**Hand-over after the customer visit: electric thrust axis**

The customer supplies drive axes to builders of presses and riveting machines. Those builders want to drop hydraulics. They need a heavy duty electric cylinder, sold without its motor, 200 a year.

**Work**
- 100 kN, pushing and pulling; 200 mm stroke; 50 mm/s.
- One cycle every 12 s, with about 10 mm of it at full force; 10 million cycles.
- The rod must not turn. It carries a tool of up to 50 kg, centred at the rod's end.

**Fits to**
- Servo motor, 180 frame: 38 Nm at 1,500 rpm, pilot 114.3, four M12 on a 200 circle, shaft 42 by up to 113 long. It weighs about 50 kg, centred 200 mm behind its face, and brings its own brake and encoder. An emergency stop can put three times rated torque into the drive train.
- Machine: the cylinder lies level, held by its front face only. Register bore 130, twelve M12 on a 235 circle.
- Tool: male thread M48 x 2, 63 long.

**Limits**
- 1,250 mm from motor face to rod end, retracted.
- Everything within a 320 mm circle about the rod.
- 170 kg without motor.

**Surroundings and care**
- Factory hall, dust and coolant mist.
- All greasing from outside, with the cylinder in the machine.
- Builders fit their own M8 proximity switches at both ends of travel, and home against a stop.

**Price**
- The customer wants to pay about 12,000 euros each. That is what the hydraulic axis costs with its share of the power pack.

---

**Two millimetres per motor turn**

At 1,500 rpm the motor makes 25 turns a second, so 50 mm/s means 2 mm of travel per turn. The thrust is then 38 Nm x 2π x 0.85 / 0.002 m = 101 kN. That leaves only 1% in hand, if the efficiency of 0.85 holds.

A screw with 2 mm lead has no room for balls that carry 100 kN, so the 2 mm is split between a reduction and a coarser lead. A 10 mm lead behind 5:1 and a 12 mm lead behind 6:1 give the same thrust. With 9.5 mm balls the first leaves 0.5 mm between turns of the track and the second 2.5 mm, so I take 12 mm and 6:1.

Ten million cycles with 10 mm under load make 100 km, or 8.3 million screw turns. The nut then needs a rating of 100 x 8.3^(1/3) = 203 kN. A bought 63 x 12 ball screw with ten loaded turns is rated 250 kN. A planetary roller screw would be slimmer, but the price rules it out.

**In line, with the screw inside the rod**

A motor beside the cylinder on a belt would shorten it. But a 180 mm motor next to a 190 mm body measures at least 370 mm across, and the limit is 320. The motor therefore sits behind.

Length is then the problem. When retracted, the screw and its tip guide reach 221 mm into the rod. With a solid rod ahead of the screw, the cylinder would grow from 1,093 to 1,314 mm, over the limit. So the rod is hollow: 80 outside, 66 bore. Its wall carries 100 kN / 1,595 mm² = 63 MPa.

**Keeping 100 kN out of the gearbox**

The screw could hang on the gearbox shaft, which would save a coupling. The thrust would then pull on the gear casing, and the gearbox could not come off without freeing the screw. Instead the screw has its own bearing block.

Two opposed spherical roller thrust bearings, 60 x 130 x 42 and rated 335 kN, sit on a flanged sleeve, because a 63 mm screw offers no shoulder tall enough for them. A push goes through the rear bearing into a bolted gland, the block and four M16 bolts. A pull goes through the front bearing into the square plate. A shim behind the gland sets 0.05 mm of preload.

Gland, both barrel ends and rod flange each have sixteen M8 screws of class 12.9, which clamp with about 16 x 25 = 400 kN. The flange joint is the worst, since the cylinder also hangs from it. Body and motor bend it with about 1.3 kNm, which loads the screws like another 4 x 1.3 / 0.155 = 34 kN. That makes 134 kN against 400. In an emergency stop it could be 3 x 101 + 34 = 337 kN, and twelve screws, with 300, would let the joint open. The bush's grease bore runs midway between two of the sixteen.

**Six to one without leaving the centre line**

A spur pair with the same 27 mm pinion needs a 162 mm wheel and puts the motor 94.5 mm off axis, with 2.8 kN on a single mesh. One planetary stage stays in line and shares that load among three planets, 0.94 kN each. Sun 18, planets 36 and ring 90 give 1 + 90/18 = 6.

Sun and planets are case-hardened 16MnCr5, hobbed and not ground on the flanks, which serves the price. The ring is quenched and tempered 42CrMo4, broached right through its own housing. The contact stress on the sun's flanks is estimated at 830 MPa.

The carrier is one piece with the output shaft, on two 90 x 125 x 18 ball bearings, and ends in coupling jaws. A bought size 38 spider takes 405 Nm, and 810 at peak. The drive gives 228 Nm, and 684 in an emergency stop. The slit hub on the screw holds an estimated 690 Nm, so a key backs it up.

**A rod that cannot turn**

The nut tries to turn the rod with up to 228 Nm. Two hardened keys in the barrel run in grooves of the piston, about 64 mm off centre, with 1.8 kN on each. At least 130 mm of key stays engaged, so the pressure is about 1.4 MPa. The play of 0.1 mm lets the rod turn by 0.09°.

The rod is bolted and dowelled to the piston, and the M48 stud to the rod from inside. Undoing the tool's nut therefore cannot unscrew either.

The 50 kg tool at full reach puts up to 2.6 kN on the bronze bush in the flange: 0.9 MPa over 80 x 38 mm. Filled PTFE strips guide the piston. Thinner ones, 10 x 1.5, stand 0.5 mm out of the screw's bronze tip guide: no grease port can reach it inside the rod, and bare bronze would rub dry there.

**Cut from bar and tube**

At 200 a year, castings would need patterns, and every joint face would still have to be machined. All steel housings are turned from ring, tube or bar. The square blocks are turned first and then milled on four sides, which leaves round corners. From coupling block to front flange, spigots centre the joints, and a single dowel clocks each one.

- Adapter, neck and input cover see only motor torque and weight, so they are aluminium. The adapter weighs about 5 kg instead of 15.
- The barrel is S355 tube, 170 at the ends for the screws and 160 between, which saves almost 6 kg.
- The rod is C45, ground and hard chromed.
- Sleeve, carrier and input hub are 42CrMo4, with hardened and ground seal tracks.
- The buffers are cut from NBR sheet.

**Ends of travel, grease and cables**

There is 5 mm of spare travel at each end, then a 10 mm rubber buffer. After 3 mm of squeeze, screw heads meet steel. Plugged M8 x 1 ports take the builder's switches, which should trip within the spare travel.

The nut's nipple passes a plugged port at 137 mm of stroke. Thrust bearings, bush and both keys have their own grease points; a port over the upper key alone would leave the lower one dry. Power, brake and encoder cables run from the motor to the cabinet, and none crosses the cylinder.

**Building it and getting back in**

1. Bolt keys and square plate to the barrel.
2. Slide in screw, nut, piston and rod from the front; close with collar and flange.
3. From the rear, fit bearings, block, shim and gland. The drag of the sleeve shows the preload, and the shim can be changed with the barrel on.
4. Fit locknut, coupling and coupling block.
5. Plug in the gearbox, built separately, with four M12 screws. Then add cover, clamp collar, neck and adapter.

The builder clamps the motor shaft through a plugged hole in the adapter.

**Check against the brief**

- Thrust: not shown yet. 101 kN leaves 1% in hand on an assumed efficiency of 0.85, which is to be tested; below 0.84 the motor needs more torque.
- Stroke and speed: met, 200 mm and 50 mm/s; out and back takes 8 s of the 12.
- Life: the screw reaches 188 km, or almost 19 million cycles. The thrust bearings' life is open until the force of their preload, which acts over the whole stroke, is worked out. So is the rod's: its flange blend sees 210 MPa in chromed C45 and needs a fatigue sum. Gears, guides and seals are to be tested.
- Rod held against turning: met, with 0.09° of play. Tool of 50 kg: met.
- Motor, machine and tool interfaces: met, for motor shafts of 84 to 113 mm, which reach right through the clamp. Whether shorter ones occur must be asked.
- Emergency stop: the spider takes it by calculation, 684 Nm against 810. The screw's hub is in doubt: its clamp has only 1% in hand on an estimate, and the key alone would press 30.4 kN on 11 x 3.5 mm, 790 MPa and past yield. It needs a stronger clamp, or a longer key in a longer hub. Gears and motor clamp are to be tested. So are the thrust joints: by calculation those with sixteen screws stay shut even if the whole shock reaches the nut, with 337 kN against 400 in the flange joint. The M16 and M12 joints still need that sum, and the M16 bolts and the stud's M12 screws a strength class.
- Level mounting by the front face: met by calculation, 134 kN against 400 in the flange joint.
- Length: met, 1,093 mm of 1,250. Circle: met, 287 mm of 320 over the flange's grease nipple.
- Mass: estimated at 145 to 155 kg against 170, to be weighed.
- Dust and mist: wiper, shaft seals, O-rings and a sintered breather are fitted; to be tested.
- Greasing from outside: met for ball nut, both keys, thrust bearings and bush. The tip guide has no port and slides on filled PTFE, which runs without grease; its wear is to be tested.
- Homing stops: fitted, for low speed only. Fully squeezed, the rear buffer swells to about 0.1 mm from the turning screw, so this is to be tested. Switches: the ports are there; the trip points are to be tested.
- Price: not costed; quotes must show whether 12,000 euros can be met. Ball screw, unground gear flanks and stock material serve it.

Known trade-offs:

- A ball screw does not lock itself, so the motor's brake holds the load.
- The buffers stop a homing run, not full thrust; the drive must keep the rod off them, which the customer has yet to confirm.
- The sleeve's blends are estimated at 320 MPa against a fatigue limit of 430. An emergency stop could triple that to 960, past yield; whether the flange must be thicker is to be worked out.
- Unground flanks may run louder and share load less evenly.

design.py (build123d, millimetres) builds the pieces and their assembly, and ends with product, the parts list, where each made piece names the folder of its shop programs. Its other words: bodies: what moves as one, the first standing still; joins: how the copies of a body hold; joints: a tree, each at 0 in the pose drawn; stops: copies that meet at the end of a range; couples: gears, screws, belts and cables; order: each copy with the way it comes from, and how far; show: about six seconds of the product at work; stands: false if it is held, hung or bolted down; mounted: what a wall, door or bench holds; yearly: how many are made in a year; spec: the ratings, loads, sizes and flows of such a product; tools: tool points with their payload; unit: two parts of one bought reducer or screw. Part 1 of 3:

FILE: design.py
"""Heavy duty electric cylinder: 100 kN, 200 stroke, ball screw 63 x 12 behind a 6:1 planetary gearbox, sold without a motor.

Every piece is drawn along its own z, which lies on the centre line and points toward the rod end. Its y points up.
"""
import math
from collections import namedtuple

from build123d import *


Step = namedtuple("Step", "d to edge pitch cone groove")
Section = namedtuple("Section", "start outside inside blends", defaults=[(), ()])  # blends: rounded inside corners, as (diameter, z, radius)
HoleSize = namedtuple("HoleSize", "d depth pitch through reamed head head_depth", defaults=[0, False, False, 0, 0])
Gear = namedtuple("Gear", "teeth shift thinning")

EDGE = 0.5  # chamfer on turned edges and at the mouths of tapped and reamed holes
LEAD_IN = 1  # chamfer on spigots, seats and shaft ends
SPIGOT_PLAY, PILOT_PLAY, LARGE_SPIGOT_PLAY = 0.04, 0.06, 0.1  # on shafts and bearing seats; between the housings that line up the screw; between the others
BEARING_FIT, JOURNAL_PLAY = 0.01, 0.03  # k5 journals; a journal that slides in
PRESS_FIT, OUTER_RING_FIT, BUSH_FIT = 0.05, 0.02, 0.1  # a shrunk shank; an N7 seat; a bronze bush
SEAL_LEAD_L = 7  # a 20 degree cone that opens a seal's lip by 5
DRILL_POINT = 140
SIDE, TOP, FAR_SIDE, BOTTOM = 180, 90, 0, 270  # angles about the centre line


def step(d, to, edge=EDGE):
    """A diameter of a turned piece, and the z at which it ends."""
    return Step(d, to, edge, 0, False, False)


def seat(d, to):
    return step(d, to, LEAD_IN)


def cone(d, to):
    return Step(d, to, 0, 0, True, False)


def groove(d, to):
    return Step(d, to, 0, 0, False, True)


def solid(to):
    """A wall between two blind bores."""
    return step(0, to, 0)


def male(thread, to):
    return Step(thread[0], to, 0.75 * thread[1], thread[1], False, False)


def female(thread, to):
    return Step(thread[0], to, EDGE, thread[1], False, False)


# Rating
THRUST = 100_000
STROKE, SPARE_TRAVEL, LEAD = 200, 5, 12
MOTOR_TORQUE = 38  # N m; gives 101 kN at an efficiency of 0.85, and 50 mm/s at 1,500 rpm. The drive train bears three times that in an emergency stop

# Lengths from the motor face to the rod end
ADAPTER_L, NECK_L, COVER_L, RING_L, OUTPUT_L = 93, 32, 11, 64, 86
COUPLING_BLOCK_L, BEARING_BLOCK_L, PLATE_L, BARREL_L, COLLAR_L = 79, 96, 29, 422, 48
FLANGE_D, FLANGE_L, FLANGE_RECESS_D, FLANGE_RECESS = 275, 36, 200, 3
CENTRE_HEIGHT = FLANGE_D / 2
X_NECK = ADAPTER_L
X_COVER = X_NECK + NECK_L
X_RING = X_COVER + COVER_L
X_OUTPUT = X_RING + RING_L
X_COUPLING_BLOCK = X_OUTPUT + OUTPUT_L
X_BEARING_BLOCK = X_COUPLING_BLOCK + COUPLING_BLOCK_L
X_PLATE = X_BEARING_BLOCK + BEARING_BLOCK_L
X_BARREL = X_PLATE + PLATE_L
X_COLLAR = X_BARREL + BARREL_L
X_FLANGE = X_COLLAR + COLLAR_L - FLANGE_RECESS

# Standard parts
M6, M8, M10, M12, M16 = (6, 1), (8, 1.25), (10, 1.5), (12, 1.75), (16, 2)  # diameter, pitch
M8_FINE, M10_FINE, M14_FINE, M16_FINE, M20_FINE = (8, 1), (10, 1), (14, 1.5), (16, 1.5), (20, 1.5)
CAP_HEADS = {6: (10, 5), 8: (13, 6), 10: (16, 8), 12: (18, 10), 16: (24, 14)}  # ISO 4762: head, key
LOW_HEAD = (18, 7, 8, 5)  # DIN 7984 M12: head, height, key, depth of the socket
INPUT_BEARING, OUTPUT_BEARING, TIP_BEARING = (50, 80, 10), (90, 125, 18), (25, 47, 12)  # 16010, 61918, 6005: bore, outside, width
THRUST_BEARING, CONE_W, CUP_W = (60, 130, 42), 27, 21  # 29412 E; its shaft washer with the rollers is the cone, its housing washer the cup
SHIM = (105, 130, 1)  # DIN 988
INPUT_SEAL, OUTPUT_SEAL, BLOCK_SEAL, WIPER = (60, 75, 8), (85, 130, 12), (60, 80, 8), (80, 90, 7)
COVER_O_RING, HOUSING_O_RING, CORD, CORD_SEAT, CORD_GROOVE_W = 100, 152, 2, 1.5, 3  # bores; squeezed by a quarter
INPUT_CLIP, TIP_CLIP = (47, 57, 2), (23.9, 30, 1.2)  # DIN 471: groove, outside, thickness
OUTPUT_CLIP = (87.4, 94.2, 2.5)  # snap ring SW 90: groove, outside, thickness
BORE_CLIP, CLIP_PLAY = (120, 128.2, 2.5), 0.15  # snap ring SB 125: inside, groove, thickness
GUIDE_CLIP = (42, 49.5, 1.75)  # DIN 472 47: inside, groove, thickness
NEEDLE_CAGE, THRUST_WASHER = (20, 28, 25), (20, 35, 1)
FLAT_WASHER, SPRING_WASHER = (13, 24, 2.5), (12.2, 21, 2.5)
SCREW_KEY = (14, 9, 25, 5.5)  # DIN 6885: width, height, length, depth in the shaft
HUB_KEYWAY_PLAY = 0.3
BIG_PLUG, SMALL_PLUG, PLUG_HEAD, PLUG_THREAD_L = 19, 14, 3, 6  # heads of the flat screw plugs
SOCKET_PLUG_L = 10  # DIN 906; their taper thread is drawn parallel
PORT_PLUG_D, PORT_PLUG_L, PORT_PLUG_KEY = 12, 8, 4  # DIN 908 M8 x 1: collar, thread, key
LOCKNUT_D, LOCKNUT_L, LOCKNUT_SCREW_CIRCLE = 75, 25, 62
DOWEL = (6, 16)  # ISO 2338: diameter, length
DOWEL_HOLE = HoleSize(DOWEL[0], DOWEL[1] / 2 + 0.5, reamed=True)
DOWEL_SLOT_L, DOWEL_SLOT_W = DOWEL[0] + 1, DOWEL[0] + 0.05  # a radial slot: the spigot centres the joint, and the dowel only clocks it

# Motor adapter: the face of a 180 frame servo motor, pilot 114.3 and four M12 on 200
ADAPTER_W, ADAPTER_CORNERS, ADAPTER_BORE = 176, 232, 110
MOTOR_PILOT, MOTOR_PILOT_L, MOTOR_CIRCLE, MOTOR_SHAFT = 114.3, 8, 200, 42
MOTOR_SCREW_L, MOTOR_SCREW_OUT = 45, 24
MOTOR_HOLE = HoleSize(M12[0], 28, M12[1])
ADAPTER_CIRCLE, ADAPTER_SCREW_L = 134, 120
ADAPTER_HOLE = HoleSize(9, ADAPTER_L, through=True, head=14, head_depth=28)
X_CLAMP, CLAMP_OFFSET = 72, 33
ACCESS_HOLE = HoleSize(M20_FINE[0], 14, M20_FINE[1])
ACCESS_BORE = HoleSize(M20_FINE[0] - M20_FINE[1], 56, through=True)
ADAPTER = Section(0, [step(ADAPTER_CORNERS, ADAPTER_L)], [seat(MOTOR_PILOT, MOTOR_PILOT_L), seat(ADAPTER_BORE, ADAPTER_L)])

# Neck and input cover
NECK_D, NECK_BORE, NECK_SPIGOT, COVER_D, COVER_SPIGOT = 155, 96, 4, 152, 6
NECK = Section(-NECK_SPIGOT, [seat(ADAPTER_BORE - LARGE_SPIGOT_PLAY, 0), step(NECK_D, NECK_L)], [step(NECK_BORE, NECK_L - NECK_SPIGOT - 1), seat(ADAPTER_BORE, NECK_L)])
NECK_HOLE, COVER_HOLE = HoleSize(ADAPTER_HOLE.d, NECK_L, through=True), HoleSize(ADAPTER_HOLE.d, COVER_L, through=True)
INPUT_SEAL_AT = -2
COVER = Section(
    -NECK_SPIGOT,
    [seat(ADAPTER_BORE - LARGE_SPIGOT_PLAY, 0), step(COVER_D, COVER_L), step(INPUT_BEARING[1] - LARGE_SPIGOT_PLAY, COVER_L + COVER_SPIGOT - CLIP_PLAY)],
    [seat(INPUT_SEAL[1], INPUT_SEAL_AT + INPUT_SEAL[2]), step(INPUT_SEAL[1] - 5, COVER_L + COVER_SPIGOT - CLIP_PLAY)],
)

# Planetary stage, under 8 arcmin of backlash; the sun's flanks carry 830 MPa at rated torque, the ring's 360
MODULE, PRESSURE_ANGLE, SHIFT, THINNING, RING_THINNING = 1.5, 20, 0.2, 0.05, 0.03
SUN, PLANET, RING = Gear(18, SHIFT, THINNING), Gear(36, -SHIFT, THINNING), Gear(90, -SHIFT, -RING_THINNING)  # the ring is given by its tooth spaces
RATIO = 1 + RING.teeth / SUN.teeth
PLANETS, PLANET_R, PLANET_W = 3, MODULE * (SUN.teeth + PLANET.teeth) / 2, 28
SUN_TIP, PLANET_TIP = (MODULE * (g.teeth + 2 + 2 * g.shift) for g in (SUN, PLANET))
RING_TIP, RING_ROOT = MODULE * (RING.teeth - 1.6 + 2 * RING.shift), MODULE * (RING.teeth + 2.5 + 2 * RING.shift)  # its tips are cut back to clear the planets' roots
POST_L = PLANET_W + 2 * THRUST_WASHER[2] + 0.4  # leaves the planets their end float
X_POSTS = X_OUTPUT - POST_L
NEEDLE_PLAY = 0.04  # leaves the needles 0.02 to 0.03 on their m6 pin
PLANET_BORE = NEEDLE_CAGE[1] + NEEDLE_PLAY
PLANET_BLANK = Section(0, [step(PLANET_TIP, PLANET_W)], [step(PLANET_BORE, PLANET_W)])
OIL_GROOVE_L, OIL_GROOVE_W, OIL_GROOVE = 44, 4, 1  # across each face: it leads oil past the thrust washer to the needles

# Input hub, clamp collar and sun pinion
CLAMP_D, CLAMP_L, CLAMP_SEAT, CLAMP_SLIT, CLAMP_HEAD_AT, CLAMP_SCREW_L = 90, 24, 50, 3, 12, 35
CLAMP_RING = Section(0, [seat(CLAMP_D, CLAMP_L)], [step(CLAMP_SEAT, CLAMP_L)])
CLAMP_HOLE, CLAMP_POCKET = HoleSize(11, CLAMP_D / 2, through=True), 17.5
CLAMP_THREAD = HoleSize(M10[0], CLAMP_D / 2 + 37, M10[1], through=True)
X_HUB, X_INPUT_BEARING = X_CLAMP - CLAMP_L / 2, X_RING + COVER_SPIGOT
HUB_L, HUB_NOSE, HUB_SLIT, HUB_SLIT_L, HUB_BORE_L = 99, 5, 2, 36, 55  # a circlip on the nose keeps the loosened collar
HUB_NECK_D, HUB_NECK_TO = 55, 40  # the seal's lip passes the slit without touching
HUB_SHOULDER = X_INPUT_BEARING - X_HUB
HUB_GROOVE = HUB_SHOULDER + INPUT_BEARING[2]
SUN_SHANK, SUN_SHANK_L, SUN_NECK, SUN_W, X_SUN = 25, 21, 22, 30, 117  # the shrunk-in shank holds 300 N m, and ends short of the bearing's seat
SUN_L = X_OUTPUT - X_SUN
HUB = Section(
    -HUB_NOSE,
    [seat(CLAMP_SEAT - SPIGOT_PLAY, -INPUT_CLIP[2] - CLIP_PLAY), groove(INPUT_CLIP[0], 0), step(CLAMP_SEAT - SPIGOT_PLAY, CLAMP_L), step(HUB_NECK_D, HUB_NECK_TO),
     cone(INPUT_SEAL[0], HUB_NECK_TO + SEAL_LEAD_L), seat(INPUT_SEAL[0], HUB_SHOULDER), step(INPUT_BEARING[0] + BEARING_FIT, HUB_GROOVE),
     groove(INPUT_CLIP[0], HUB_GROOVE + INPUT_CLIP[2] + CLIP_PLAY), step(INPUT_BEARING[0] + BEARING_FIT, HUB_L)],
    [seat(MOTOR_SHAFT, HUB_BORE_L), step(SUN_SHANK - 5, X_SUN - X_HUB), step(SUN_SHANK, X_SUN + SUN_SHANK_L - X_HUB), step(SUN_SHANK + 1, HUB_L)],
)
SUN_BLANK = Section(
    0,
    [seat(SUN_SHANK + PRESS_FIT, SUN_SHANK_L), cone(SUN_NECK, SUN_SHANK_L + 5), step(SUN_NECK, SUN_L - SUN_W), step(SUN_TIP, SUN_L)],
    blends=[(SUN_NECK, SUN_L - SUN_W, 0.8)],
)

# Input housing and ring housing, both measured from the input cover. They meet at the foot of the cone, so the ring's teeth run right through
GEARBOX_D, INPUT_NECK_D, INPUT_NECK_L, RING_CONE_TO = 195, 150, 12, 24
RING_SPIGOT_D, RING_PLAY, RING_SPIGOT, INPUT_FLOOR, CARRIER_ROOM, RING_TEETH_FROM = 180, 0.08, 4, 23, 141, 34  # the spigots are H7/f7
RING_RELIEF = 0.2  # the shoulder stands back, so that only the spigot's face bears
RING_FRONT, CORD_RECESS_D = RING_L + RING_SPIGOT, HOUSING_O_RING + 2 * CORD
INPUT_HOUSING = Section(
    0,
    [step(INPUT_NECK_D, INPUT_NECK_L), cone(RING_SPIGOT_D - RING_PLAY, RING_CONE_TO), seat(RING_SPIGOT_D - RING_PLAY, RING_TEETH_FROM)],
    [seat(INPUT_BEARING[1], COVER_SPIGOT + INPUT_BEARING[2]), step(INPUT_BEARING[1] - 9, INPUT_FLOOR), step(CARRIER_ROOM, RING_TEETH_FROM - CORD_SEAT), step(CORD_RECESS_D, RING_TEETH_FROM)],
)
RING_HOUSING = Section(RING_CONE_TO, [step(GEARBOX_D, RING_L - RING_RELIEF), seat(RING_SPIGOT_D - RING_PLAY, RING_FRONT)], [step(RING_SPIGOT_D, RING_TEETH_FROM), step(RING_TIP, RING_FRONT)])
RING_SCREWS, RING_CIRCLE, RING_SCREW_L = 8, 166, 50
INPUT_HOUSING_HOLE = HoleSize(6.6, RING_TEETH_FROM, through=True, head=11, head_depth=29)
RING_HOLE = HoleSize(INPUT_HOUSING_HOLE.d, RING_FRONT - RING_TEETH_FROM, through=True)
ADAPTER_THREAD = HoleSize(M8[0], 14.5, M8[1])
OIL_PORT_AT, OIL_WAY_R = 46, 73.5
OIL_PORT = HoleSize(M14_FINE[0], 12, M14_FINE[1], head=BIG_PLUG + 1, head_depth=2)
OIL_DROP, OIL_WAY = HoleSize(8, GEARBOX_D / 2 - OIL_WAY_R), HoleSize(4, RING_FRONT - OIL_PORT_AT)

# Output housing: the face of a 180 frame gearbox, pilot 160 and four M12 on 215
OUTPUT_NECK_D, OUTPUT_CONE_FROM, OUTPUT_CONE_TO, CONE_BLEND, FLANGE_BLEND = 175, 18, 37, 12, 1.5
GEARBOX_FLANGE_W, GEARBOX_CORNERS, GEARBOX_FLANGE_L = 180, 238, 15
GEARBOX_PILOT, GEARBOX_PILOT_L, GEARBOX_CIRCLE, GEARBOX_SCREW_L = 160, 8, 215, 40
OUTPUT_BEARING_AT, OUTPUT_SEAL_AT = 22, 68
OUTPUT_CLIP_AT = OUTPUT_BEARING_AT + 2 * OUTPUT_BEARING[2]
OUTPUT_HOUSING = Section(
    0,
    [step(GEARBOX_D, OUTPUT_CONE_FROM), cone(OUTPUT_NECK_D, OUTPUT_CONE_TO), step(OUTPUT_NECK_D, OUTPUT_L - GEARBOX_FLANGE_L),
     step(GEARBOX_CORNERS, OUTPUT_L), seat(GEARBOX_PILOT - PILOT_PLAY, OUTPUT_L + GEARBOX_PILOT_L)],
    [step(RING_SPIGOT_D, RING_SPIGOT), step(CORD_RECESS_D, RING_SPIGOT + CORD_SEAT), step(HOUSING_O_RING - 1, OUTPUT_BEARING_AT - 5),
     step(OUTPUT_BEARING[1] - 8, OUTPUT_BEARING_AT), step(OUTPUT_BEARING[1], OUTPUT_CLIP_AT), groove(BORE_CLIP[1], OUTPUT_CLIP_AT + BORE_CLIP[2] + CLIP_PLAY),
     seat(OUTPUT_BEARING[1], OUTPUT_SEAL_AT), seat(OUTPUT_SEAL[1], OUTPUT_SEAL_AT + OUTPUT_SEAL[2] + 1), step(OUTPUT_SEAL[1] + 6, OUTPUT_L + GEARBOX_PILOT_L)],
    [(OUTPUT_NECK_D, OUTPUT_CONE_TO, CONE_BLEND), (OUTPUT_NECK_D, OUTPUT_L - GEARBOX_FLANGE_L, FLANGE_BLEND)],
)
RING_THREAD, GEARBOX_HOLE = HoleSize(M6[0], 14, M6[1]), HoleSize(13.5, GEARBOX_FLANGE_L, through=True)

# Jaws for a backlash-free spider of size 38, 64 Shore D: 405 N m, 810 at peak, 0.09 of offset; the screw asks 220 N m
JAWS, JAW_D, JAW_BORE, JAW_H, JAW_GAP = 4, 80, 48, 21, 24
SPIDER_BORE, SPIDER_L, SPIDER_LEG, SPIDER_PRELOAD, SPIDER_NUB = 38, 18, 14, 0.1, 5
JAW_FLANK = 90 / JAWS  # degrees from the middle of a gap to each of its flanks
JAW_APEX = SPIDER_LEG / 2 / math.sin(math.radians(JAW_FLANK))  # where those flanks meet, behind the centre line
CARRIER_GAPS, COUPLING_GAPS = 180 / JAWS, 0  # the angle of each piece's first gap

# Carrier with the output shaft, which ends in the driving jaws, and its plate
CARRIER_D, CARRIER_DISC, CARRIER_PLATE_L, POST_BORE, WINDOW_R, SUN_ROOM = 128, 15, 9, 86, 31, 36
CARRIER_JAWS_AT, CARRIER_HOLLOW_FROM = 85, 30
PLANET_PIN_L, POST_CIRCLE, POST_SCREW_L, POST_SINK = 45, 106, 20, 18
CARRIER_TRACK_FROM, CARRIER_TRACK_TO = OUTPUT_SEAL_AT - 1.5, CARRIER_JAWS_AT - SEAL_LEAD_L  # the seal's track is smaller than the bearings' seat
CARRIER = Section(
    -POST_L,
    [step(CARRIER_D, CARRIER_DISC), step(OUTPUT_BEARING[0] + 8, OUTPUT_BEARING_AT), step(OUTPUT_BEARING[0] + BEARING_FIT, OUTPUT_CLIP_AT),
     groove(OUTPUT_CLIP[0], OUTPUT_CLIP_AT + OUTPUT_CLIP[2] + CLIP_PLAY), step(OUTPUT_BEARING[0] + BEARING_FIT, CARRIER_TRACK_FROM),
     step(OUTPUT_SEAL[0], CARRIER_TRACK_TO), cone(JAW_D, CARRIER_JAWS_AT), seat(JAW_D, CARRIER_JAWS_AT + JAW_H)],
    [step(POST_BORE, 0), step(SUN_ROOM, 3, 0), solid(CARRIER_HOLLOW_FROM), step(JAW_BORE, CARRIER_JAWS_AT + JAW_H, 0)],
)
CARRIER_PLATE = Section(0, [step(CARRIER_D, CARRIER_PLATE_L)], [step(SUN_ROOM, CARRIER_PLATE_L)])
PIN_PLAY = 0.03  # the pins are bought at size, so the plate's eyes are bored larger to slide on all three at once
PIN_SEAT, PIN_EYE = HoleSize(NEEDLE_CAGE[0], 8, reamed=True), HoleSize(NEEDLE_CAGE[0] + PIN_PLAY, 7, reamed=True)  # both blind: the pins are shut in
POST_THREAD, POST_HOLE = HoleSize(M8[0], 14, M8[1]), HoleSize(9, CARRIER_PLATE_L, through=True)

# Coupling: a slit hub with the driven jaws. Its screw clamps it on the ball screw for 690 N m, and a key backs that up
X_COUPLING, COUPLING_D, COUPLING_L, SCREW_END = X_OUTPUT + CARRIER_JAWS_AT + JAW_GAP, 100, 30, 45
COUPLING_OFFSET, COUPLING_HEAD_AT, COUPLING_SCREW_L, COUPLING_POCKET = 34, 14, 40, 20
COUPLING = Section(-JAW_H, [seat(JAW_D, 0), seat(COUPLING_D, COUPLING_L)], [step(JAW_BORE, 0, 0), step(SCREW_END, COUPLING_L)])
COUPLING_HOLE = HoleSize(13.5, COUPLING_D / 2, through=True)
COUPLING_THREAD = HoleSize(M12[0], COUPLING_D / 2 + 42, M12[1], through=True)

# The three square layers
BLOCK_W, BLOCK_CORNERS = 190, 246
BLOCK_SCREWS = [(sx * u, sy * v) for u, v in ((80, 50), (50, 80)) for sx in (1, -1) for sy in (1, -1)]
BLOCK_SCREW_L, BOLT_PITCH, BOLT_L = 80, 140, 100
BLOCK_DOWEL_CIRCLE, BLOCK_DOWEL_ANGLE, PLATE_DOWEL_CIRCLE = 180, 72, 164  # each dowel keeps 1.5 diameters from bore and side
BLOCK_HOLE = HoleSize(11, COUPLING_BLOCK_L, through=True, head=17.5, head_depth=15)
BLOCK_THREAD, GEARBOX_THREAD = HoleSize(M10[0], 19, M10[1]), HoleSize(M12[0], 24, M12[1])
BOLT_HOLE, BOLT_THREAD = HoleSize(17.5, BEARING_BLOCK_L, through=True, head=26, head_depth=20), HoleSize(M16[0], PLATE_L, M16[1], through=True)
COUPLING_PORT_AT, COUPLING_PORT = 36, HoleSize(M16_FINE[0], (BLOCK_W - GEARBOX_PILOT) / 2 + 1, M16_FINE[1], through=True)  # a sight hole to the coupling
GREASE_PORT, GREASE_WAY = HoleSize(M16_FINE[0], 14, M16_FINE[1]), HoleSize(6, (BLOCK_W - THRUST_BEARING[1]) / 2 + 1, through=True)
COUPLING_BLOCK = Section(0, [step(BLOCK_CORNERS, COUPLING_BLOCK_L)], [seat(GEARBOX_PILOT, COUPLING_BLOCK_L)])

# Two opposed spherical roller thrust bearings, each rated 335 kN, on a flanged sleeve that the locknut clamps on the screw
# The cups slide in their seats. The shim behind the gland sets 0.05 of preload, and is changed from the rear with the barrel left on
SLEEVE_BORE, SLEEVE_FLANGE_D, SLEEVE_FLANGE_L, SLEEVE_L, SEAT_BLEND = 50, 92, 14, 99, 1.5  # the largest blend that the bearings' corners clear
SLEEVE_TRACK_D, SLEEVE_TRACK_L, SLEEVE_END_D, SLEEVE_LEAD_L = BLOCK_SEAL[0] - 0.15, 20, 58, 2.5  # the cone passes the seal's track without touching
GLAND_FLANGE, GLAND_SPIGOT, NUT_ROOM, CUP_SEAT = 14, 13, 96, THRUST_BEARING[1] + SPIGOT_PLAY
GLAND_L, X_GLAND, X_SLEEVE = GLAND_FLANGE + GLAND_SPIGOT, X_BEARING_BLOCK - GLAND_FLANGE, X_BEARING_BLOCK
X_REAR_CUP = X_GLAND + GLAND_L + SHIM[2]
X_FRONT_CUP = X_REAR_CUP + 2 * THRUST_BEARING[2] + SLEEVE_FLANGE_L
SLEEVE_FLANGE_AT, BLOCK_SEAL_TO = X_REAR_CUP + THRUST_BEARING[2] - X_SLEEVE, GLAND_L - 2
SLEEVE = Section(
    0,
    [step(SLEEVE_END_D, 0, 0), cone(SLEEVE_TRACK_D, SLEEVE_LEAD_L), step(SLEEVE_TRACK_D, SLEEVE_TRACK_L), cone(THRUST_BEARING[0] + BEARING_FIT, SLEEVE_TRACK_L + LEAD_IN),
     step(THRUST_BEARING[0] + BEARING_FIT, SLEEVE_FLANGE_AT), step(SLEEVE_FLANGE_D, SLEEVE_FLANGE_AT + SLEEVE_FLANGE_L), step(THRUST_BEARING[0] + BEARING_FIT, SLEEVE_L)],
    [step(SLEEVE_BORE, SLEEVE_L)],
    [(THRUST_BEARING[0] + BEARING_FIT, z, SEAT_BLEND) for z in (SLEEVE_FLANGE_AT, SLEEVE_FLANGE_AT + SLEEVE_FLANGE_L)],
)
GLAND = Section(
    0,
    [seat(GEARBOX_PILOT - PILOT_PLAY, GLAND_FLANGE), seat(CUP_SEAT - PILOT_PLAY, GLAND_L)],  # its flange centres the coupling block
    [step(NUT_ROOM, BLOCK_SEAL_TO - BLOCK_SEAL[2] - 1), seat(BLOCK_SEAL[1], BLOCK_SEAL_TO), step(BLOCK_SEAL[1] - 10, GLAND_L)],
)
GLAND_CIRCLE, GLAND_SCREW_L = 145, 30
GLAND_HOLE, GLAND_THREAD = HoleSize(9, GLAND_FLANGE, through=True), HoleSize(M8[0], 19, M8[1])
PLATE_NOSE_D, PLATE_NOSE = 138, 5
BEARING_BLOCK = Section(0, [step(BLOCK_CORNERS, BEARING_BLOCK_L)], [seat(CUP_SEAT, BEARING_BLOCK_L - PLATE_NOSE - 1), seat(PLATE_NOSE_D, BEARING_BLOCK_L)])

# Barrel and square plate
BARREL_D, WAIST_D, BARREL_BORE = 170, 160, 140
REAR_END_L, FRONT_END_L, WAIST_CONE = 63, 52, 20
BARREL = Section(
    0,
    [seat(BARREL_D, REAR_END_L), cone(WAIST_D, REAR_END_L + WAIST_CONE), step(WAIST_D, BARREL_L - FRONT_END_L - WAIST_CONE), cone(BARREL_D, BARREL_L - FRONT_END_L), seat(BARREL_D, BARREL_L)],
    [seat(BARREL_BORE, BARREL_L)],
)
# Gland, both ends of the barrel and the rod each have sixteen M8 of class 12.9, which clamp with four times the thrust
JOINT_SCREWS, BARREL_CIRCLE, BARREL_SPIGOT, PLATE_SCREW_L, FLANGE_SCREW_L = 16, (BARREL_D + BARREL_BORE) / 2, 4, 40, 90
BARREL_THREAD, PLATE_HOLE = HoleSize(M8[0], 22.5, M8[1]), HoleSize(9, PLATE_L, through=True, head=14, head_depth=9)
BUFFER_L, BUFFER_RECESS, REAR_BUFFER, FRONT_BUFFER = 10, 2, (68, 90), (128, 138)  # bore, outside; the front one has room to bulge between the barrel and the rod's flange
PLATE_BOSS_TO, PLATE_BORE = PLATE_L + BARREL_SPIGOT + BUFFER_RECESS, 66
PLATE = Section(
    -PLATE_NOSE,
    [seat(PLATE_NOSE_D - PILOT_PLAY, 0), step(BLOCK_CORNERS, PLATE_L), seat(BARREL_BORE - PILOT_PLAY, PLATE_L + BARREL_SPIGOT), step(REAR_BUFFER[1] + 4, PLATE_BOSS_TO)],
    [seat(CUP_SEAT, X_FRONT_CUP - X_PLATE), step(PLATE_BORE, PLATE_BOSS_TO - BUFFER_RECESS), step(REAR_BUFFER[1] + 1, PLATE_BOSS_TO)],
    [(CUP_SEAT, X_FRONT_CUP - X_PLATE, SEAT_BLEND)],
)
X_REAR_BUFFER = X_PLATE + PLATE_BOSS_TO - BUFFER_RECESS
# A plugged port at each end takes an M8 inductive limit switch, which the nut's flange or the piston covers in the spare travel
SWITCH_PORT_AT, PORT_PLUG_SUNK = 16, 2.5
SWITCH_PORT = HoleSize(M8_FINE[0], (BARREL_D - BARREL_BORE) / 2 + 1, M8_FINE[1], through=True, head=PORT_PLUG_D + 1, head_depth=PORT_PLUG_SUNK + PLUG_HEAD)  # the plug's collar tightens on the floor
KEY_SCREWS, KEY_SCREW_PITCH, FIRST_KEY_SCREW, KEY_SCREW_L, KEY_SCREW_SEAT = 5, 74, 66, 16, 76
KEY_SCREWS_AT = [FIRST_KEY_SCREW + k * KEY_SCREW_PITCH for k in range(KEY_SCREWS)]
KEY_W, KEY_H, KEY_L, KEY_PLAY, KEY_FLOOR = 20, 12, 330, 0.1, 71.5
KEY_AT = KEY_SCREWS_AT[KEY_SCREWS // 2]
KEY_HOLE = HoleSize(9, BARREL_D / 2 - BARREL_BORE / 2, through=True, head=15, head_depth=BARREL_D / 2 - KEY_SCREW_SEAT)
KEY_THREAD, KEY_GREASE_HOLE = HoleSize(M8[0], KEY_H, M8[1], through=True), HoleSize(5, KEY_H, through=True)
KEY_PORT_AT, SIDE_PORT_AT = 108, 166  # near side: the nut's nipple passes it at 137 of stroke; far side: the breather
KEY_PORT = HoleSize(M14_FINE[0], 11, M14_FINE[1], through=True, head=BIG_PLUG + 1, head_depth=2)
SIDE_PORT = HoleSize(M10_FINE[0], 11, M10_FINE[1], through=True, head=SMALL_PLUG + 2, head_depth=PLUG_HEAD)
BREATHER_PORT = SIDE_PORT._replace(head_depth=1)

# Collar and flange; the flange's screws pass through the collar into the barrel
COLLAR_BORE, FLANGE_PILOT_L, BUSH_BOSS_D, BUSH_BOSS_L = 126, 9, 106, 26
COLLAR = Section(
    -BARREL_SPIGOT,
    [seat(BARREL_BORE - PILOT_PLAY, 0), seat(BARREL_D, COLLAR_L)],
    [step(COLLAR_BORE, COLLAR_L - FLANGE_RECESS - 2), step(COLLAR_BORE + 2, COLLAR_L)],
)
COLLAR_HOLE, FLANGE_HOLE = HoleSize(9, COLLAR_L, through=True), HoleSize(9, FLANGE_L, through=True, head=14, head_depth=11)
DRAIN_AT, DRAIN = 25, SWITCH_PORT._replace(depth=(BARREL_D - COLLAR_BORE) / 2 + 1)  # for spent grease
MOUNT_HOLES, MOUNT_CIRCLE, MOUNT_HOLE = 12, 235, HoleSize(13.5, FLANGE_L, through=True)
MOUNT_PILOT, MOUNT_PILOT_L = 130, 5
ROD_D, ROD_PLAY, BUSH_D, BUSH_L, BUSH_PLAY = 80, 0.08, 92, 40, 0.05  # the chrome brings the rod up to f7
BUSH_AT, WIPER_AT, RECESS_BORE = -BUSH_BOSS_L, FLANGE_L - WIPER[2] - 1, COLLAR_BORE + 1
FLANGE = Section(
    -BUSH_BOSS_L,
    [seat(BUSH_BOSS_D, -FLANGE_PILOT_L), seat(COLLAR_BORE - PILOT_PLAY, -1), step(RECESS_BORE, 0, 0), seat(FLANGE_D, FLANGE_L), seat(MOUNT_PILOT - LARGE_SPIGOT_PLAY, FLANGE_L + MOUNT_PILOT_L)],
    [seat(BUSH_D, BUSH_AT + BUSH_L), step(ROD_D + 4, WIPER_AT), step(WIPER[1], FLANGE_L), step(WIPER[1] + 10, FLANGE_L + MOUNT_PILOT_L)],
)
BUSH = Section(0, [seat(BUSH_D + BUSH_FIT, BUSH_L)], [seat(ROD_D + BUSH_FIT + BUSH_PLAY, BUSH_L)])  # its bore closes by the press fit
RIM_AT, NIPPLE_ANGLE, RIM_PLUG_ANGLE = FLANGE_L / 2, 112.5, 102  # the bush's grease bore runs midway between two flange screws
NIPPLE_PORT = HoleSize(M10_FINE[0], 10, M10_FINE[1], head=SMALL_PLUG + 2, head_depth=1)
BUSH_GREASE_WAY = HoleSize(8, (FLANGE_D - ROD_D - 4) / 2 + 1, through=True)
RIM_PORT = HoleSize(M10_FINE[0], 9.5, M10_FINE[1], head=SMALL_PLUG + 2, head_depth=2)
LABEL_W, LABEL_ARC, LABEL_ANGLE, LABEL_T = 26, 24, 150, 0.2

# High-load ball screw 63 x 12; its nut has ten loaded turns and two flats, and is rated 250 kN: 190 km at full thrust
SCREW_D, BALL_D, BALL_CIRCLE, LOCKNUT_THREAD = 63, 9.5, 65, (50, 1.5)
X_SCREW, X_TIP = X_COUPLING, 897
TRACK_FROM, TRACK_TURNS, TIP_LIP = 181, 34, 4
SCREW = Section(
    0,
    [seat(SCREW_END - JOURNAL_PLAY, COUPLING_L), male(LOCKNUT_THREAD, X_SLEEVE - X_SCREW), groove(LOCKNUT_THREAD[0] - 2.3, X_SLEEVE - X_SCREW + 4), step(SLEEVE_BORE - JOURNAL_PLAY, X_SLEEVE + SLEEVE_L - X_SCREW),
     step(SCREW_D, X_TIP - X_SCREW - TIP_LIP - 1), step(TIP_BEARING[0] + 6, X_TIP - X_SCREW), step(TIP_BEARING[0] + BEARING_FIT, X_TIP - X_SCREW + TIP_BEARING[2]),
     groove(TIP_CLIP[0], X_TIP - X_SCREW + TIP_BEARING[2] + TIP_CLIP[2] + 0.1), step(TIP_BEARING[0], X_TIP - X_SCREW + TIP_BEARING[2] + 5)],
)
NUT_D, NUT_L, NUT_FLANGE_D, NUT_FLANGE_L, NUT_FLATS, NUT_CIRCLE = 95, 165, 135, 20, 100, 115
NUT_HOLE = HoleSize(13.5, NUT_FLANGE_L, through=True)
# Low screw heads let the flange come back under the rear switch port; they are the solid stop behind the buffer
NUT_ANGLES, NUT_SCREW_L = [side + a for side in (FAR_SIDE, SIDE) for a in (-45, -15, 15, 45)], 35
X_NUT = X_REAR_BUFFER + BUFFER_L + SPARE_TRAVEL
NUT_PORT = HoleSize(M8_FINE[0], 14, M8_FINE[1], head=SMALL_PLUG, head_depth=PLUG_HEAD + 1)
BALL_NUT = Section(0, [step(NUT_FLANGE_D, NUT_FLANGE_L), seat(NUT_D - SPIGOT_PLAY, NUT_L)], [step(SCREW_D + 1, NUT_L)])

# Piston, rod and rod end
X_PISTON = X_NUT + NUT_FLANGE_L
X_FRONT_BUFFER = X_COLLAR - BARREL_SPIGOT - BUFFER_L
X_ROD = X_FRONT_BUFFER - STROKE - SPARE_TRAVEL
PISTON_L, PISTON_D = X_ROD - X_PISTON, 139
STRIP_W, STRIP_T, STRIP_ARC, STRIPS_AT = 20, 2.5, 162, (22, 134)
STRIP_FLOOR = BARREL_BORE - 2 * STRIP_T
PISTON = Section(
    0,
    [step(NUT_FLANGE_D, 13), seat(PISTON_D, STRIPS_AT[0]), groove(STRIP_FLOOR, STRIPS_AT[0] + STRIP_W), step(PISTON_D, STRIPS_AT[1]), groove(STRIP_FLOOR, STRIPS_AT[1] + STRIP_W), seat(PISTON_D, PISTON_L)],
    [seat(NUT_D, PISTON_L)],
)
KEY_GROOVE_FLOOR, AIR_GROOVE_W, AIR_GROOVE, VENT_AT = KEY_FLOOR - KEY_H - 1, 10, 2, NUT_L - NUT_FLANGE_L + 3
VENT = HoleSize(4, KEY_GROOVE_FLOOR - AIR_GROOVE - NUT_D / 2 + 1, through=True)  # the hollow rod breathes through the air grooves
NUT_THREAD = HoleSize(M12[0], 19, M12[1])
# The rod has no thread or relief: its wall carries 62 MPa at full thrust, the blends at flange and floor 210 and 135. Flange and stud are screwed and dowelled
ROD_BORE, ROD_BORE_TO, ROD_L, ROD_SPIGOT, ROD_FLANGE_D, ROD_FLANGE_L, ROD_BLEND, FLOOR_BLEND = 66, 243, 310, 6, 125, 22, 5, 2.5
ROD_CIRCLE, ROD_SCREW_L, ROD_SCREW_ANGLES = 110, 40, [side + a for side in (FAR_SIDE, SIDE) for a in (-66, -48, -30, -12, 12, 30, 48, 66)]
ROD_HOLE, ROD_THREAD = HoleSize(9, ROD_FLANGE_L, through=True), HoleSize(M8[0], 20.5, M8[1])
STUD_D, STUD_SEAT, STUD_SCREWS, STUD_CIRCLE, STUD_SCREW_L, STUD_PIN_R = 68, 15, 6, 42, 70, 28
CENTRE_D, CENTRE_ANGLE = 8, 60  # the centre on which the rod is turned and ground
CENTRE_L = CENTRE_D / 2 / math.tan(math.radians(CENTRE_ANGLE / 2))
STUD_HOLE, STUD_THREAD = HoleSize(13.5, ROD_L - STUD_SEAT - ROD_BORE_TO, through=True), HoleSize(M12[0], 21, M12[1])
ROD = Section(
    -ROD_SPIGOT,
    [seat(NUT_D - SPIGOT_PLAY, 0), step(ROD_FLANGE_D, ROD_FLANGE_L), seat(ROD_D - ROD_PLAY, ROD_L)],
    [seat(ROD_BORE, ROD_BORE_TO), solid(ROD_L - STUD_SEAT), step(STUD_D, ROD_L)],
    [(ROD_D - ROD_PLAY, ROD_FLANGE_L, ROD_BLEND), (ROD_BORE, ROD_BORE_TO, FLOOR_BLEND)],
)
GUIDE_L, GUIDE_PLAY, GUIDE_BORE = 17, 0.5, TIP_BEARING[1] - OUTER_RING_FIT  # bronze keeps its grip on the bearing when warm; the play is for the rod's deep bore
TIP_STRIP_W, TIP_STRIP_T, TIP_STRIP_ARC, TIP_STRIP_AT = 10, 1.5, 172, 2  # two halves that run without grease
TIP_STRIP_FLOOR, GUIDE_D = ROD_BORE - GUIDE_PLAY - 2 * TIP_STRIP_T, ROD_BORE - GUIDE_PLAY - 1  # the strips stand 0.5 out of the bronze
TIP_GUIDE = Section(
    -TIP_LIP,
    [seat(GUIDE_D, TIP_STRIP_AT), groove(TIP_STRIP_FLOOR, TIP_STRIP_AT + TIP_STRIP_W), seat(GUIDE_D, GUIDE_L)],
    [step(TIP_BEARING[1] - 5, 0), step(GUIDE_BORE, TIP_BEARING[2]), groove(GUIDE_CLIP[1], TIP_BEARING[2] + GUIDE_CLIP[2] + CLIP_PLAY), step(GUIDE_BORE, GUIDE_L)],
)
GUIDE_VENTS, GUIDE_VENT_CIRCLE, GUIDE_VENT = 6, 56, HoleSize(3, GUIDE_L + TIP_LIP, through=True)
END_THREAD, END_THREAD_L, RELIEF_L, STUD_FLATS, STUD_FLATS_L = (48, 2), 63, 5, 60, 22  # rod end ISO 4395 M48 x 2
END_L, END_NUT_W, END_NUT_L, END_NUT_AT = STUD_FLATS_L + RELIEF_L + END_THREAD_L, 75, 24, 57
X_STUD = X_ROD + ROD_L
STUD = Section(
    -STUD_SEAT,
    [seat(STUD_D - SPIGOT_PLAY, STUD_FLATS_L), step(END_THREAD[0] - 3, STUD_FLATS_L + RELIEF_L), male(END_THREAD, END_L)],
    blends=[(END_THREAD[0] - 3, STUD_FLATS_L, 1.2)],
)


def side_of(start, steps, way):
    """Corners (r, z) along the outside (way 1) or the bore (way -1), with the projecting edges chamfered."""
    points, z = [], start
    for k, s in enumerate(steps):
        before, after = steps[k - 1] if k else None, steps[k + 1] if k + 1 < len(steps) else None
        ends = []
        for other in (before, after):
            height = math.inf if other is None else way * (s.d - other.d) / 2
            plain = s.cone or height <= 0 or other is not None and (other.cone or other.groove and not s.pitch and height < 3)
            ends.append(0 if plain else min(s.edge, height))
        r = s.d / 2
        if not s.cone:
            points += [(r - way * ends[0], z), (r, z + ends[0])]
        points += [(r, s.to - ends[1]), (r - way * ends[1], s.to)]
        z = s.to
    return [p for k, p in enumerate(points) if not k or math.dist(p, points[k - 1]) > 1e-6]


def half_section(section):
    """The sketch that a turned piece is revolved from."""
    outside = side_of(section.start, section.outside, 1)
    inside = side_of(section.start, section.inside, -1) or [(0, section.start)]
    if inside[-1][1] < outside[-1][1]:
        inside += [(0, inside[-1][1])] * (inside[-1][0] > 0) + [(0, outside[-1][1])]
    face = Face(Wire.make_polygon(outside + inside[::-1]))
    for d, z, radius in section.blends:
        face = face.fillet_2d(radius, [face.vertices().sort_by_distance((d / 2, z, 0))[0]])
    return Plane.XZ * face


def ring_section(bore, outside, width):
    return half_section(Section(0, [step(outside, width, 0)], [step(bore, width, 0)]))


def sketch_of(*corners):
    return Plane.XZ * Face(Wire.make_polygon(corners))


def threads_of(section):
    """The threads of a turned piece."""
    return [{"male": steps is section.outside, "d": s.d, "pitch": s.pitch, "from": [0, 0, steps[k - 1].to if k else section.start], "to": [0, 0, s.to]}
            for steps in (section.outside, section.inside) for k, s in enumerate(steps) if s.pitch]


def drilled_depth(hole):
    """How far the drill's full diameter goes: past a blind thread or reamed hole, for the tool's lead."""
    return hole.depth + (0 if hole.through else 2 * hole.pitch + hole.reamed)


def drill_size(hole):
    """The nearest stock drill, in steps of 0.05."""
    return round(20 * (hole.d - hole.pitch - 0.2 * hole.reamed + 0.05 * (hole.pitch == 1.25) - 0.05 * (hole.pitch == 1.75))) / 20


def point_length(d):
    return d / 2 / math.tan(math.radians(DRILL_POINT / 2))


class Drilled(BasePartObject):
    """A drilled, reamed or tapped hole with its counterbore, going down from each location."""

    def __init__(self, hole, flat=False):
        r, core, mouth = hole.d / 2, drill_size(hole) / 2, EDGE * bool(hole.pitch or hole.reamed)
        corners = [(0, 0)] + [(hole.head / 2, 0), (hole.head / 2, -hole.head_depth)] * bool(hole.head)
        corners += [(r + mouth, -hole.head_depth), (r, -hole.head_depth - mouth), (r, -hole.depth)]
        if hole.through or flat:
            corners += [(0, -hole.depth)]
        else:
            corners += [(core, -hole.depth), (core, -drilled_depth(hole)), (0, -drilled_depth(hole) - point_length(2 * core))]
        corners = [p for k, p in enumerate(corners) if not k or p != corners[k - 1]]
        super().__init__(Solid.revolve(sketch_of(*corners), 360, Axis.Z), mode=Mode.SUBTRACT)


class DowelSlot(BasePartObject):
    """A short slot for a dowel with a chamfered mouth, going down from each location and lying along its x."""

    def __init__(self):
        with BuildPart(mode=Mode.PRIVATE) as slot:
            with BuildSketch():
                SlotOverall(DOWEL_SLOT_L, DOWEL_SLOT_W)
            extrude(amount=-DOWEL_HOLE.depth)
            with BuildSketch():
                SlotOverall(DOWEL_SLOT_L + 2 * EDGE, DOWEL_SLOT_W + 2 * EDGE)
            extrude(amount=-EDGE, taper=45)
        super().__init__(slot.part, mode=Mode.SUBTRACT)


def polar(circle, count, first=0):
    return [on_circle(circle, first + 360 * k / count) for k in range(count)]


def on_circle(circle, angle):
    return circle / 2 * math.cos(math.radians(angle)), circle / 2 * math.sin(math.radians(angle))


def on_front(z, *points):
    """Places on a face that looks toward the rod end."""
    return [Pos(x, y, z) for x, y in points]


def on_rear(z, *points):
    """Places on a face that looks toward the motor."""
    return [Pos(x, y, z) * Rot(180, 0, 0) for x, y in points]


def on_face(z, point, way):
    """A place on a front (way 1) or rear face (way -1), whose x points away from the centre line."""
    return Plane((*point, z), x_dir=(*point, 0), z_dir=(0, 0, way)).location


def radial(z, angle, r, offset=0):
    """A place that looks outward at this angle, r from the centre line and offset to one side."""
    return Rot(0, 0, angle) * Pos(r, offset, z) * Rot(0, 90, 0)


MOTOR_SCREWS, GEARBOX_SCREWS = polar(MOTOR_CIRCLE, 4, 45), polar(GEARBOX_CIRCLE, 4, 45)
ADAPTER_SCREWS, RING_SCREWS_AT = polar(ADAPTER_CIRCLE, 4), polar(RING_CIRCLE, RING_SCREWS, 180 / RING_SCREWS)
PLANETS_AT, POSTS_AT = polar(2 * PLANET_R, PLANETS), polar(POST_CIRCLE, PLANETS, 180 / PLANETS)
BOLTS = [(sx * BOLT_PITCH / 2, sy * BOLT_PITCH / 2) for sx in (1, -1) for sy in (1, -1)]
NUT_SCREWS, MOUNT_HOLES_AT = [on_circle(NUT_CIRCLE, a) for a in NUT_ANGLES], polar(MOUNT_CIRCLE, MOUNT_HOLES, 180 / MOUNT_HOLES)
GLAND_SCREWS, BARREL_SCREWS = (polar(circle, JOINT_SCREWS, 180 / JOINT_SCREWS) for circle in (GLAND_CIRCLE, BARREL_CIRCLE))
ROD_SCREWS, STUD_SCREWS_AT = [on_circle(ROD_CIRCLE, a) for a in ROD_SCREW_ANGLES], polar(STUD_CIRCLE, STUD_SCREWS, 180 / STUD_SCREWS)
BLOCK_DOWEL_AT, PLATE_DOWEL_AT, RING_DOWEL_AT = on_circle(BLOCK_DOWEL_CIRCLE, BLOCK_DOWEL_ANGLE), (0, -PLATE_DOWEL_CIRCLE / 2), (RING_CIRCLE / 2, 0)
BARREL_DOWEL_AT, ROD_DOWEL_AT, STUD_PIN_AT = (BARREL_CIRCLE / 2, 0), (ROD_CIRCLE / 2, 0), (STUD_PIN_R, 0)


def flank(gear, inner, outer, count):
    """Points (radius, degrees from the middle of the tooth) up an involute flank."""
    pitch_r, alpha = MODULE * gear.teeth / 2, math.radians(PRESSURE_ANGLE)
    base_r = pitch_r * math.cos(alpha)
    half = (MODULE * (math.pi / 2 + 2 * gear.shift * math.tan(alpha)) - gear.thinning) / (2 * pitch_r) + math.tan(alpha) - alpha
    radii = [max(inner, base_r) + (outer - max(inner, base_r)) * k / (count - 1) for k in range(count)]
    return [(r, math.degrees(half - math.tan(a := math.acos(base_r / r)) + a)) for r in radii]


def teeth_outline(gear, root_d, tip_d, first=0):
    """A sketch of involute teeth between two diameters; the first stands at that angle."""
    points, edges, pitch = flank(gear, root_d / 2, tip_d / 2, 3), [], 360 / gear.teeth
    foot = (root_d / 2, points[0][1])
    for k in range(gear.teeth):
        def at(p, side, middle=first + k * pitch):
            return on_circle(2 * p[0], middle + side * p[1])
        for side in (-1, 1):
            edges.append(Edge.make_three_point_arc(*[at(p, side) for p in points]))
            if points[0][0] > foot[0] + 1e-6:
                edges.append(Edge.make_line(at(foot, side), at(points[0], side)))
        edges.append(Edge.make_three_point_arc(at(points[-1], -1), at(points[-1], 0), at(points[-1], 1)))
        edges.append(Edge.make_three_point_arc(at(foot, 1), at((foot[0], pitch / 2), 1), at((foot[0], pitch - foot[1]), 1)))
    return Face(Wire(edges))


def tooth_gaps(gear, tip_d):
    """A sketch of what the hob takes from a blank."""
    return Face(Wire.make_circle(tip_d), [teeth_outline(gear, tip_d - 4.5 * MODULE, tip_d + 0.2).outer_wire()])


def jaw_gaps(first):
    """A sketch of the gaps between a coupling's jaws: each takes a jaw of the other half and two legs of the spider."""
    with BuildSketch() as gaps:
        with PolarLocations(0, JAWS, first):
            Polygon((-JAW_APEX, 0), *[(x - JAW_APEX, y) for x, y in (on_circle(2 * JAW_D, side * JAW_FLANK) for side in (-1, 1))], align=None)
    return gaps.sketch


def hub_keyway(key, shaft_d):
    """How far a hub's keyway reaches from the centre line."""
    return shaft_d / 2 - key[3] + key[1] + HUB_KEYWAY_PLAY

def make_motor_adapter():
    with BuildPart() as adapter:
        revolve(half_section(ADAPTER), Axis.Z)
        Box(ADAPTER_W, ADAPTER_W, 2 * ADAPTER_L, mode=Mode.INTERSECT)
        with Locations(on_rear(0, *MOTOR_SCREWS)):
            Drilled(MOTOR_HOLE)
        with Locations(on_rear(0, *ADAPTER_SCREWS)):
            Drilled(ADAPTER_HOLE)
        with Locations(radial(X_CLAMP, SIDE, ADAPTER_W / 2, -CLAMP_OFFSET)):
            Drilled(ACCESS_HOLE)
            Drilled(ACCESS_BORE)
    return adapter.part


def make_adapter_neck():
    with BuildPart() as neck:
        revolve(half_section(NECK), Axis.Z)
        with Locations(on_front(NECK_L, *ADAPTER_SCREWS)):
            Drilled(NECK_HOLE)
    return neck.part


def make_input_cover():
    with BuildPart() as cover:
        revolve(half_section(COVER), Axis.Z)
        with BuildSketch(Plane.XY.offset(COVER_L)):
            Circle((COVER_O_RING + CORD + CORD_GROOVE_W) / 2)
            Circle((COVER_O_RING + CORD - CORD_GROOVE_W) / 2, mode=Mode.SUBTRACT)
        extrude(amount=-CORD_SEAT, mode=Mode.SUBTRACT)
        with Locations(on_front(COVER_L, *ADAPTER_SCREWS)):
            Drilled(COVER_HOLE)
    return cover.part


def make_input_hub():
    with BuildPart() as hub:
        revolve(half_section(HUB), Axis.Z)
        Box(HUB_SLIT, CLAMP_D, 2 * HUB_SLIT_L, mode=Mode.SUBTRACT)
    return hub.part


def make_clamp_collar():
    with BuildPart() as collar:
        revolve(half_section(CLAMP_RING), Axis.Z)
        with Locations(radial(CLAMP_L / 2, SIDE, CLAMP_D / 2, -CLAMP_OFFSET)):
            Drilled(CLAMP_HOLE)
            Drilled(CLAMP_THREAD)
        with BuildSketch(Plane.YZ.offset(-CLAMP_HEAD_AT)):
            SlotCenterPoint((CLAMP_D / 2, CLAMP_L / 2), (CLAMP_OFFSET, CLAMP_L / 2), CLAMP_POCKET)
        extrude(amount=-CLAMP_D / 2, mode=Mode.SUBTRACT)
        with Locations((0, CLAMP_D / 2)):
            Box(CLAMP_SLIT, CLAMP_D, 2 * CLAMP_L, mode=Mode.SUBTRACT)
    return collar.part


def make_sun_pinion():
    with BuildPart() as sun:
        revolve(half_section(SUN_BLANK), Axis.Z)
        extrude(Pos(0, 0, SUN_L - SUN_W) * tooth_gaps(SUN, SUN_TIP), SUN_W, dir=(0, 0, 1), mode=Mode.SUBTRACT)
    return sun.part


def make_planet():
    with BuildPart() as planet:
        revolve(half_section(PLANET_BLANK), Axis.Z)
        extrude(tooth_gaps(PLANET, PLANET_TIP), PLANET_W, dir=(0, 0, 1), mode=Mode.SUBTRACT)
        for z in (0, PLANET_W):
            with BuildSketch(Plane.XY.offset(z)):
                SlotOverall(OIL_GROOVE_L, OIL_GROOVE_W)
            extrude(amount=OIL_GROOVE, both=True, mode=Mode.SUBTRACT)
    return planet.part


def make_input_housing():
    with BuildPart() as housing:
        revolve(half_section(INPUT_HOUSING), Axis.Z)
        with Locations(on_rear(0, *RING_SCREWS_AT)):
            Drilled(INPUT_HOUSING_HOLE)
        with Locations(on_rear(0, *ADAPTER_SCREWS)):
            Drilled(ADAPTER_THREAD)
        with Locations(on_front(RING_TEETH_FROM, RING_DOWEL_AT)):
            Drilled(DOWEL_HOLE)
    return housing.part


def make_ring_housing():
    with BuildPart() as housing:
        revolve(half_section(RING_HOUSING), Axis.Z)
        spaces = teeth_outline(RING, RING_TIP - 0.2, RING_ROOT, 180 / RING.teeth)
        extrude(Pos(0, 0, RING_TEETH_FROM) * spaces, RING_FRONT - RING_TEETH_FROM, dir=(0, 0, 1), mode=Mode.SUBTRACT)
        with Locations(on_front(RING_FRONT, *RING_SCREWS_AT)):
            Drilled(RING_HOLE)
        with Locations(on_rear(RING_TEETH_FROM, RING_DOWEL_AT) + on_front(RING_FRONT, RING_DOWEL_AT)):
            Drilled(DOWEL_HOLE)
        with Locations(on_front(RING_FRONT, (0, OIL_WAY_R))):
            Drilled(OIL_WAY)
        with Locations(radial(OIL_PORT_AT, TOP, GEARBOX_D / 2)):
            Drilled(OIL_PORT)
            Drilled(OIL_DROP)
    return housing.part


def make_output_housing():
    with BuildPart() as housing:
        revolve(half_section(OUTPUT_HOUSING), Axis.Z)
        with BuildSketch(Plane.XY.offset(OUTPUT_L - GEARBOX_FLANGE_L)):
            Circle(GEARBOX_CORNERS)
            Rectangle(GEARBOX_FLANGE_W, GEARBOX_FLANGE_W, mode=Mode.SUBTRACT)
        extrude(amount=GEARBOX_FLANGE_L, mode=Mode.SUBTRACT)
        with Locations(on_front(OUTPUT_L, *GEARBOX_SCREWS)):
            Drilled(GEARBOX_HOLE)
        with Locations(on_rear(RING_SPIGOT, *RING_SCREWS_AT)):
            Drilled(RING_THREAD)
        with Locations(on_rear(RING_SPIGOT, RING_DOWEL_AT)):
            Drilled(DOWEL_HOLE)
    return housing.part


def make_carrier():
    with BuildPart() as carrier:
        revolve(half_section(CARRIER), Axis.Z)
        with BuildSketch():
            with Locations(PLANETS_AT):
                Circle(WINDOW_R)
        extrude(amount=-POST_L, mode=Mode.SUBTRACT)
        with Locations(on_rear(0, *PLANETS_AT)):
            Drilled(PIN_SEAT, flat=True)
        with Locations(on_rear(-POST_L, *POSTS_AT)):
            Drilled(POST_THREAD)
        extrude(Pos(0, 0, CARRIER_JAWS_AT) * jaw_gaps(CARRIER_GAPS), JAW_H, dir=(0, 0, 1), mode=Mode.SUBTRACT)
    return carrier.part


def make_carrier_plate():
    with BuildPart() as plate:
        revolve(half_section(CARRIER_PLATE), Axis.Z)
        with Locations(on_front(CARRIER_PLATE_L, *PLANETS_AT)):
            Drilled(PIN_EYE, flat=True)
        with Locations(on_rear(0, *POSTS_AT)):
            CounterSinkHole(POST_HOLE.d / 2, POST_SINK / 2, counter_sink_angle=90)
    return plate.part


def make_coupling():
    with BuildPart() as coupling:
        revolve(half_section(COUPLING), Axis.Z)
        extrude(jaw_gaps(COUPLING_GAPS), JAW_H, dir=(0, 0, -1), mode=Mode.SUBTRACT)
        with BuildSketch():
            Rectangle(SCREW_KEY[0], hub_keyway(SCREW_KEY, SCREW_END), align=(Align.CENTER, Align.MIN))
        extrude(amount=COUPLING_L, mode=Mode.SUBTRACT)
        with Locations(radial(COUPLING_L / 2, SIDE, COUPLING_D / 2, COUPLING_OFFSET)):
            Drilled(COUPLING_HOLE)
            Drilled(COUPLING_THREAD)
        with BuildSketch(Plane.YZ.offset(-COUPLING_HEAD_AT)):
            SlotCenterPoint((-COUPLING_D / 2, COUPLING_L / 2), (-COUPLING_OFFSET, COUPLING_L / 2), COUPLING_POCKET)
        extrude(amount=-COUPLING_D / 2, mode=Mode.SUBTRACT)
        with Locations((0, -COUPLING_D / 2)):
            Box(CLAMP_SLIT, COUPLING_D, 2 * COUPLING_L, mode=Mode.SUBTRACT)
    return coupling.part


def make_coupling_block():
    with BuildPart() as block:
        revolve(half_section(COUPLING_BLOCK), Axis.Z)
        Box(BLOCK_W, BLOCK_W, 3 * COUPLING_BLOCK_L, mode=Mode.INTERSECT)
        with Locations(on_rear(0, *GEARBOX_SCREWS)):
            Drilled(GEARBOX_THREAD)
        with Locations(on_rear(0, *BLOCK_SCREWS)):
            Drilled(BLOCK_HOLE)
        with Locations(on_front(COUPLING_BLOCK_L, BLOCK_DOWEL_AT)):
            Drilled(DOWEL_HOLE)
        with Locations(radial(COUPLING_PORT_AT, SIDE, BLOCK_W / 2)):
            Drilled(COUPLING_PORT)
    return block.part


def make_bearing_block():
    with BuildPart() as block:
        revolve(half_section(BEARING_BLOCK), Axis.Z)
        Box(BLOCK_W, BLOCK_W, 2 * BEARING_BLOCK_L, mode=Mode.INTERSECT)
        with Locations(on_rear(0, *BOLTS)):
            Drilled(BOLT_HOLE)
        with Locations(on_rear(0, *BLOCK_SCREWS)):
            Drilled(BLOCK_THREAD)
        with Locations(on_rear(0, *GLAND_SCREWS)):
            Drilled(GLAND_THREAD)
        with Locations(on_face(0, BLOCK_DOWEL_AT, -1)):
            DowelSlot()
        with Locations(on_front(BEARING_BLOCK_L, PLATE_DOWEL_AT)):
            Drilled(DOWEL_HOLE)
        with Locations(radial(BEARING_BLOCK_L / 2, SIDE, BLOCK_W / 2)):
            Drilled(GREASE_PORT)
            Drilled(GREASE_WAY)
    return block.part


def revolved(sketch):
    """A piece that is one turned section and no more."""
    with BuildPart() as piece:
        revolve(sketch, Axis.Z)
    return piece.part


def make_bearing_sleeve():
    return revolved(half_section(SLEEVE))


def make_bearing_gland():
    with BuildPart() as gland:
        revolve(half_section(GLAND), Axis.Z)
        with Locations(on_rear(0, *GLAND_SCREWS)):
            Drilled(GLAND_HOLE)
    return gland.part


def make_square_plate():
    with BuildPart() as plate:
        revolve(half_section(PLATE), Axis.Z)
        Box(BLOCK_W, BLOCK_W, 2 * PLATE_BOSS_TO, mode=Mode.INTERSECT)
        with Locations(on_rear(0, *BOLTS)):
            Drilled(BOLT_THREAD)
        with Locations(on_rear(0, *BARREL_SCREWS)):
            Drilled(PLATE_HOLE)
        with Locations(on_face(0, PLATE_DOWEL_AT, -1), on_face(PLATE_L, BARREL_DOWEL_AT, 1)):
            DowelSlot()
    return plate.part
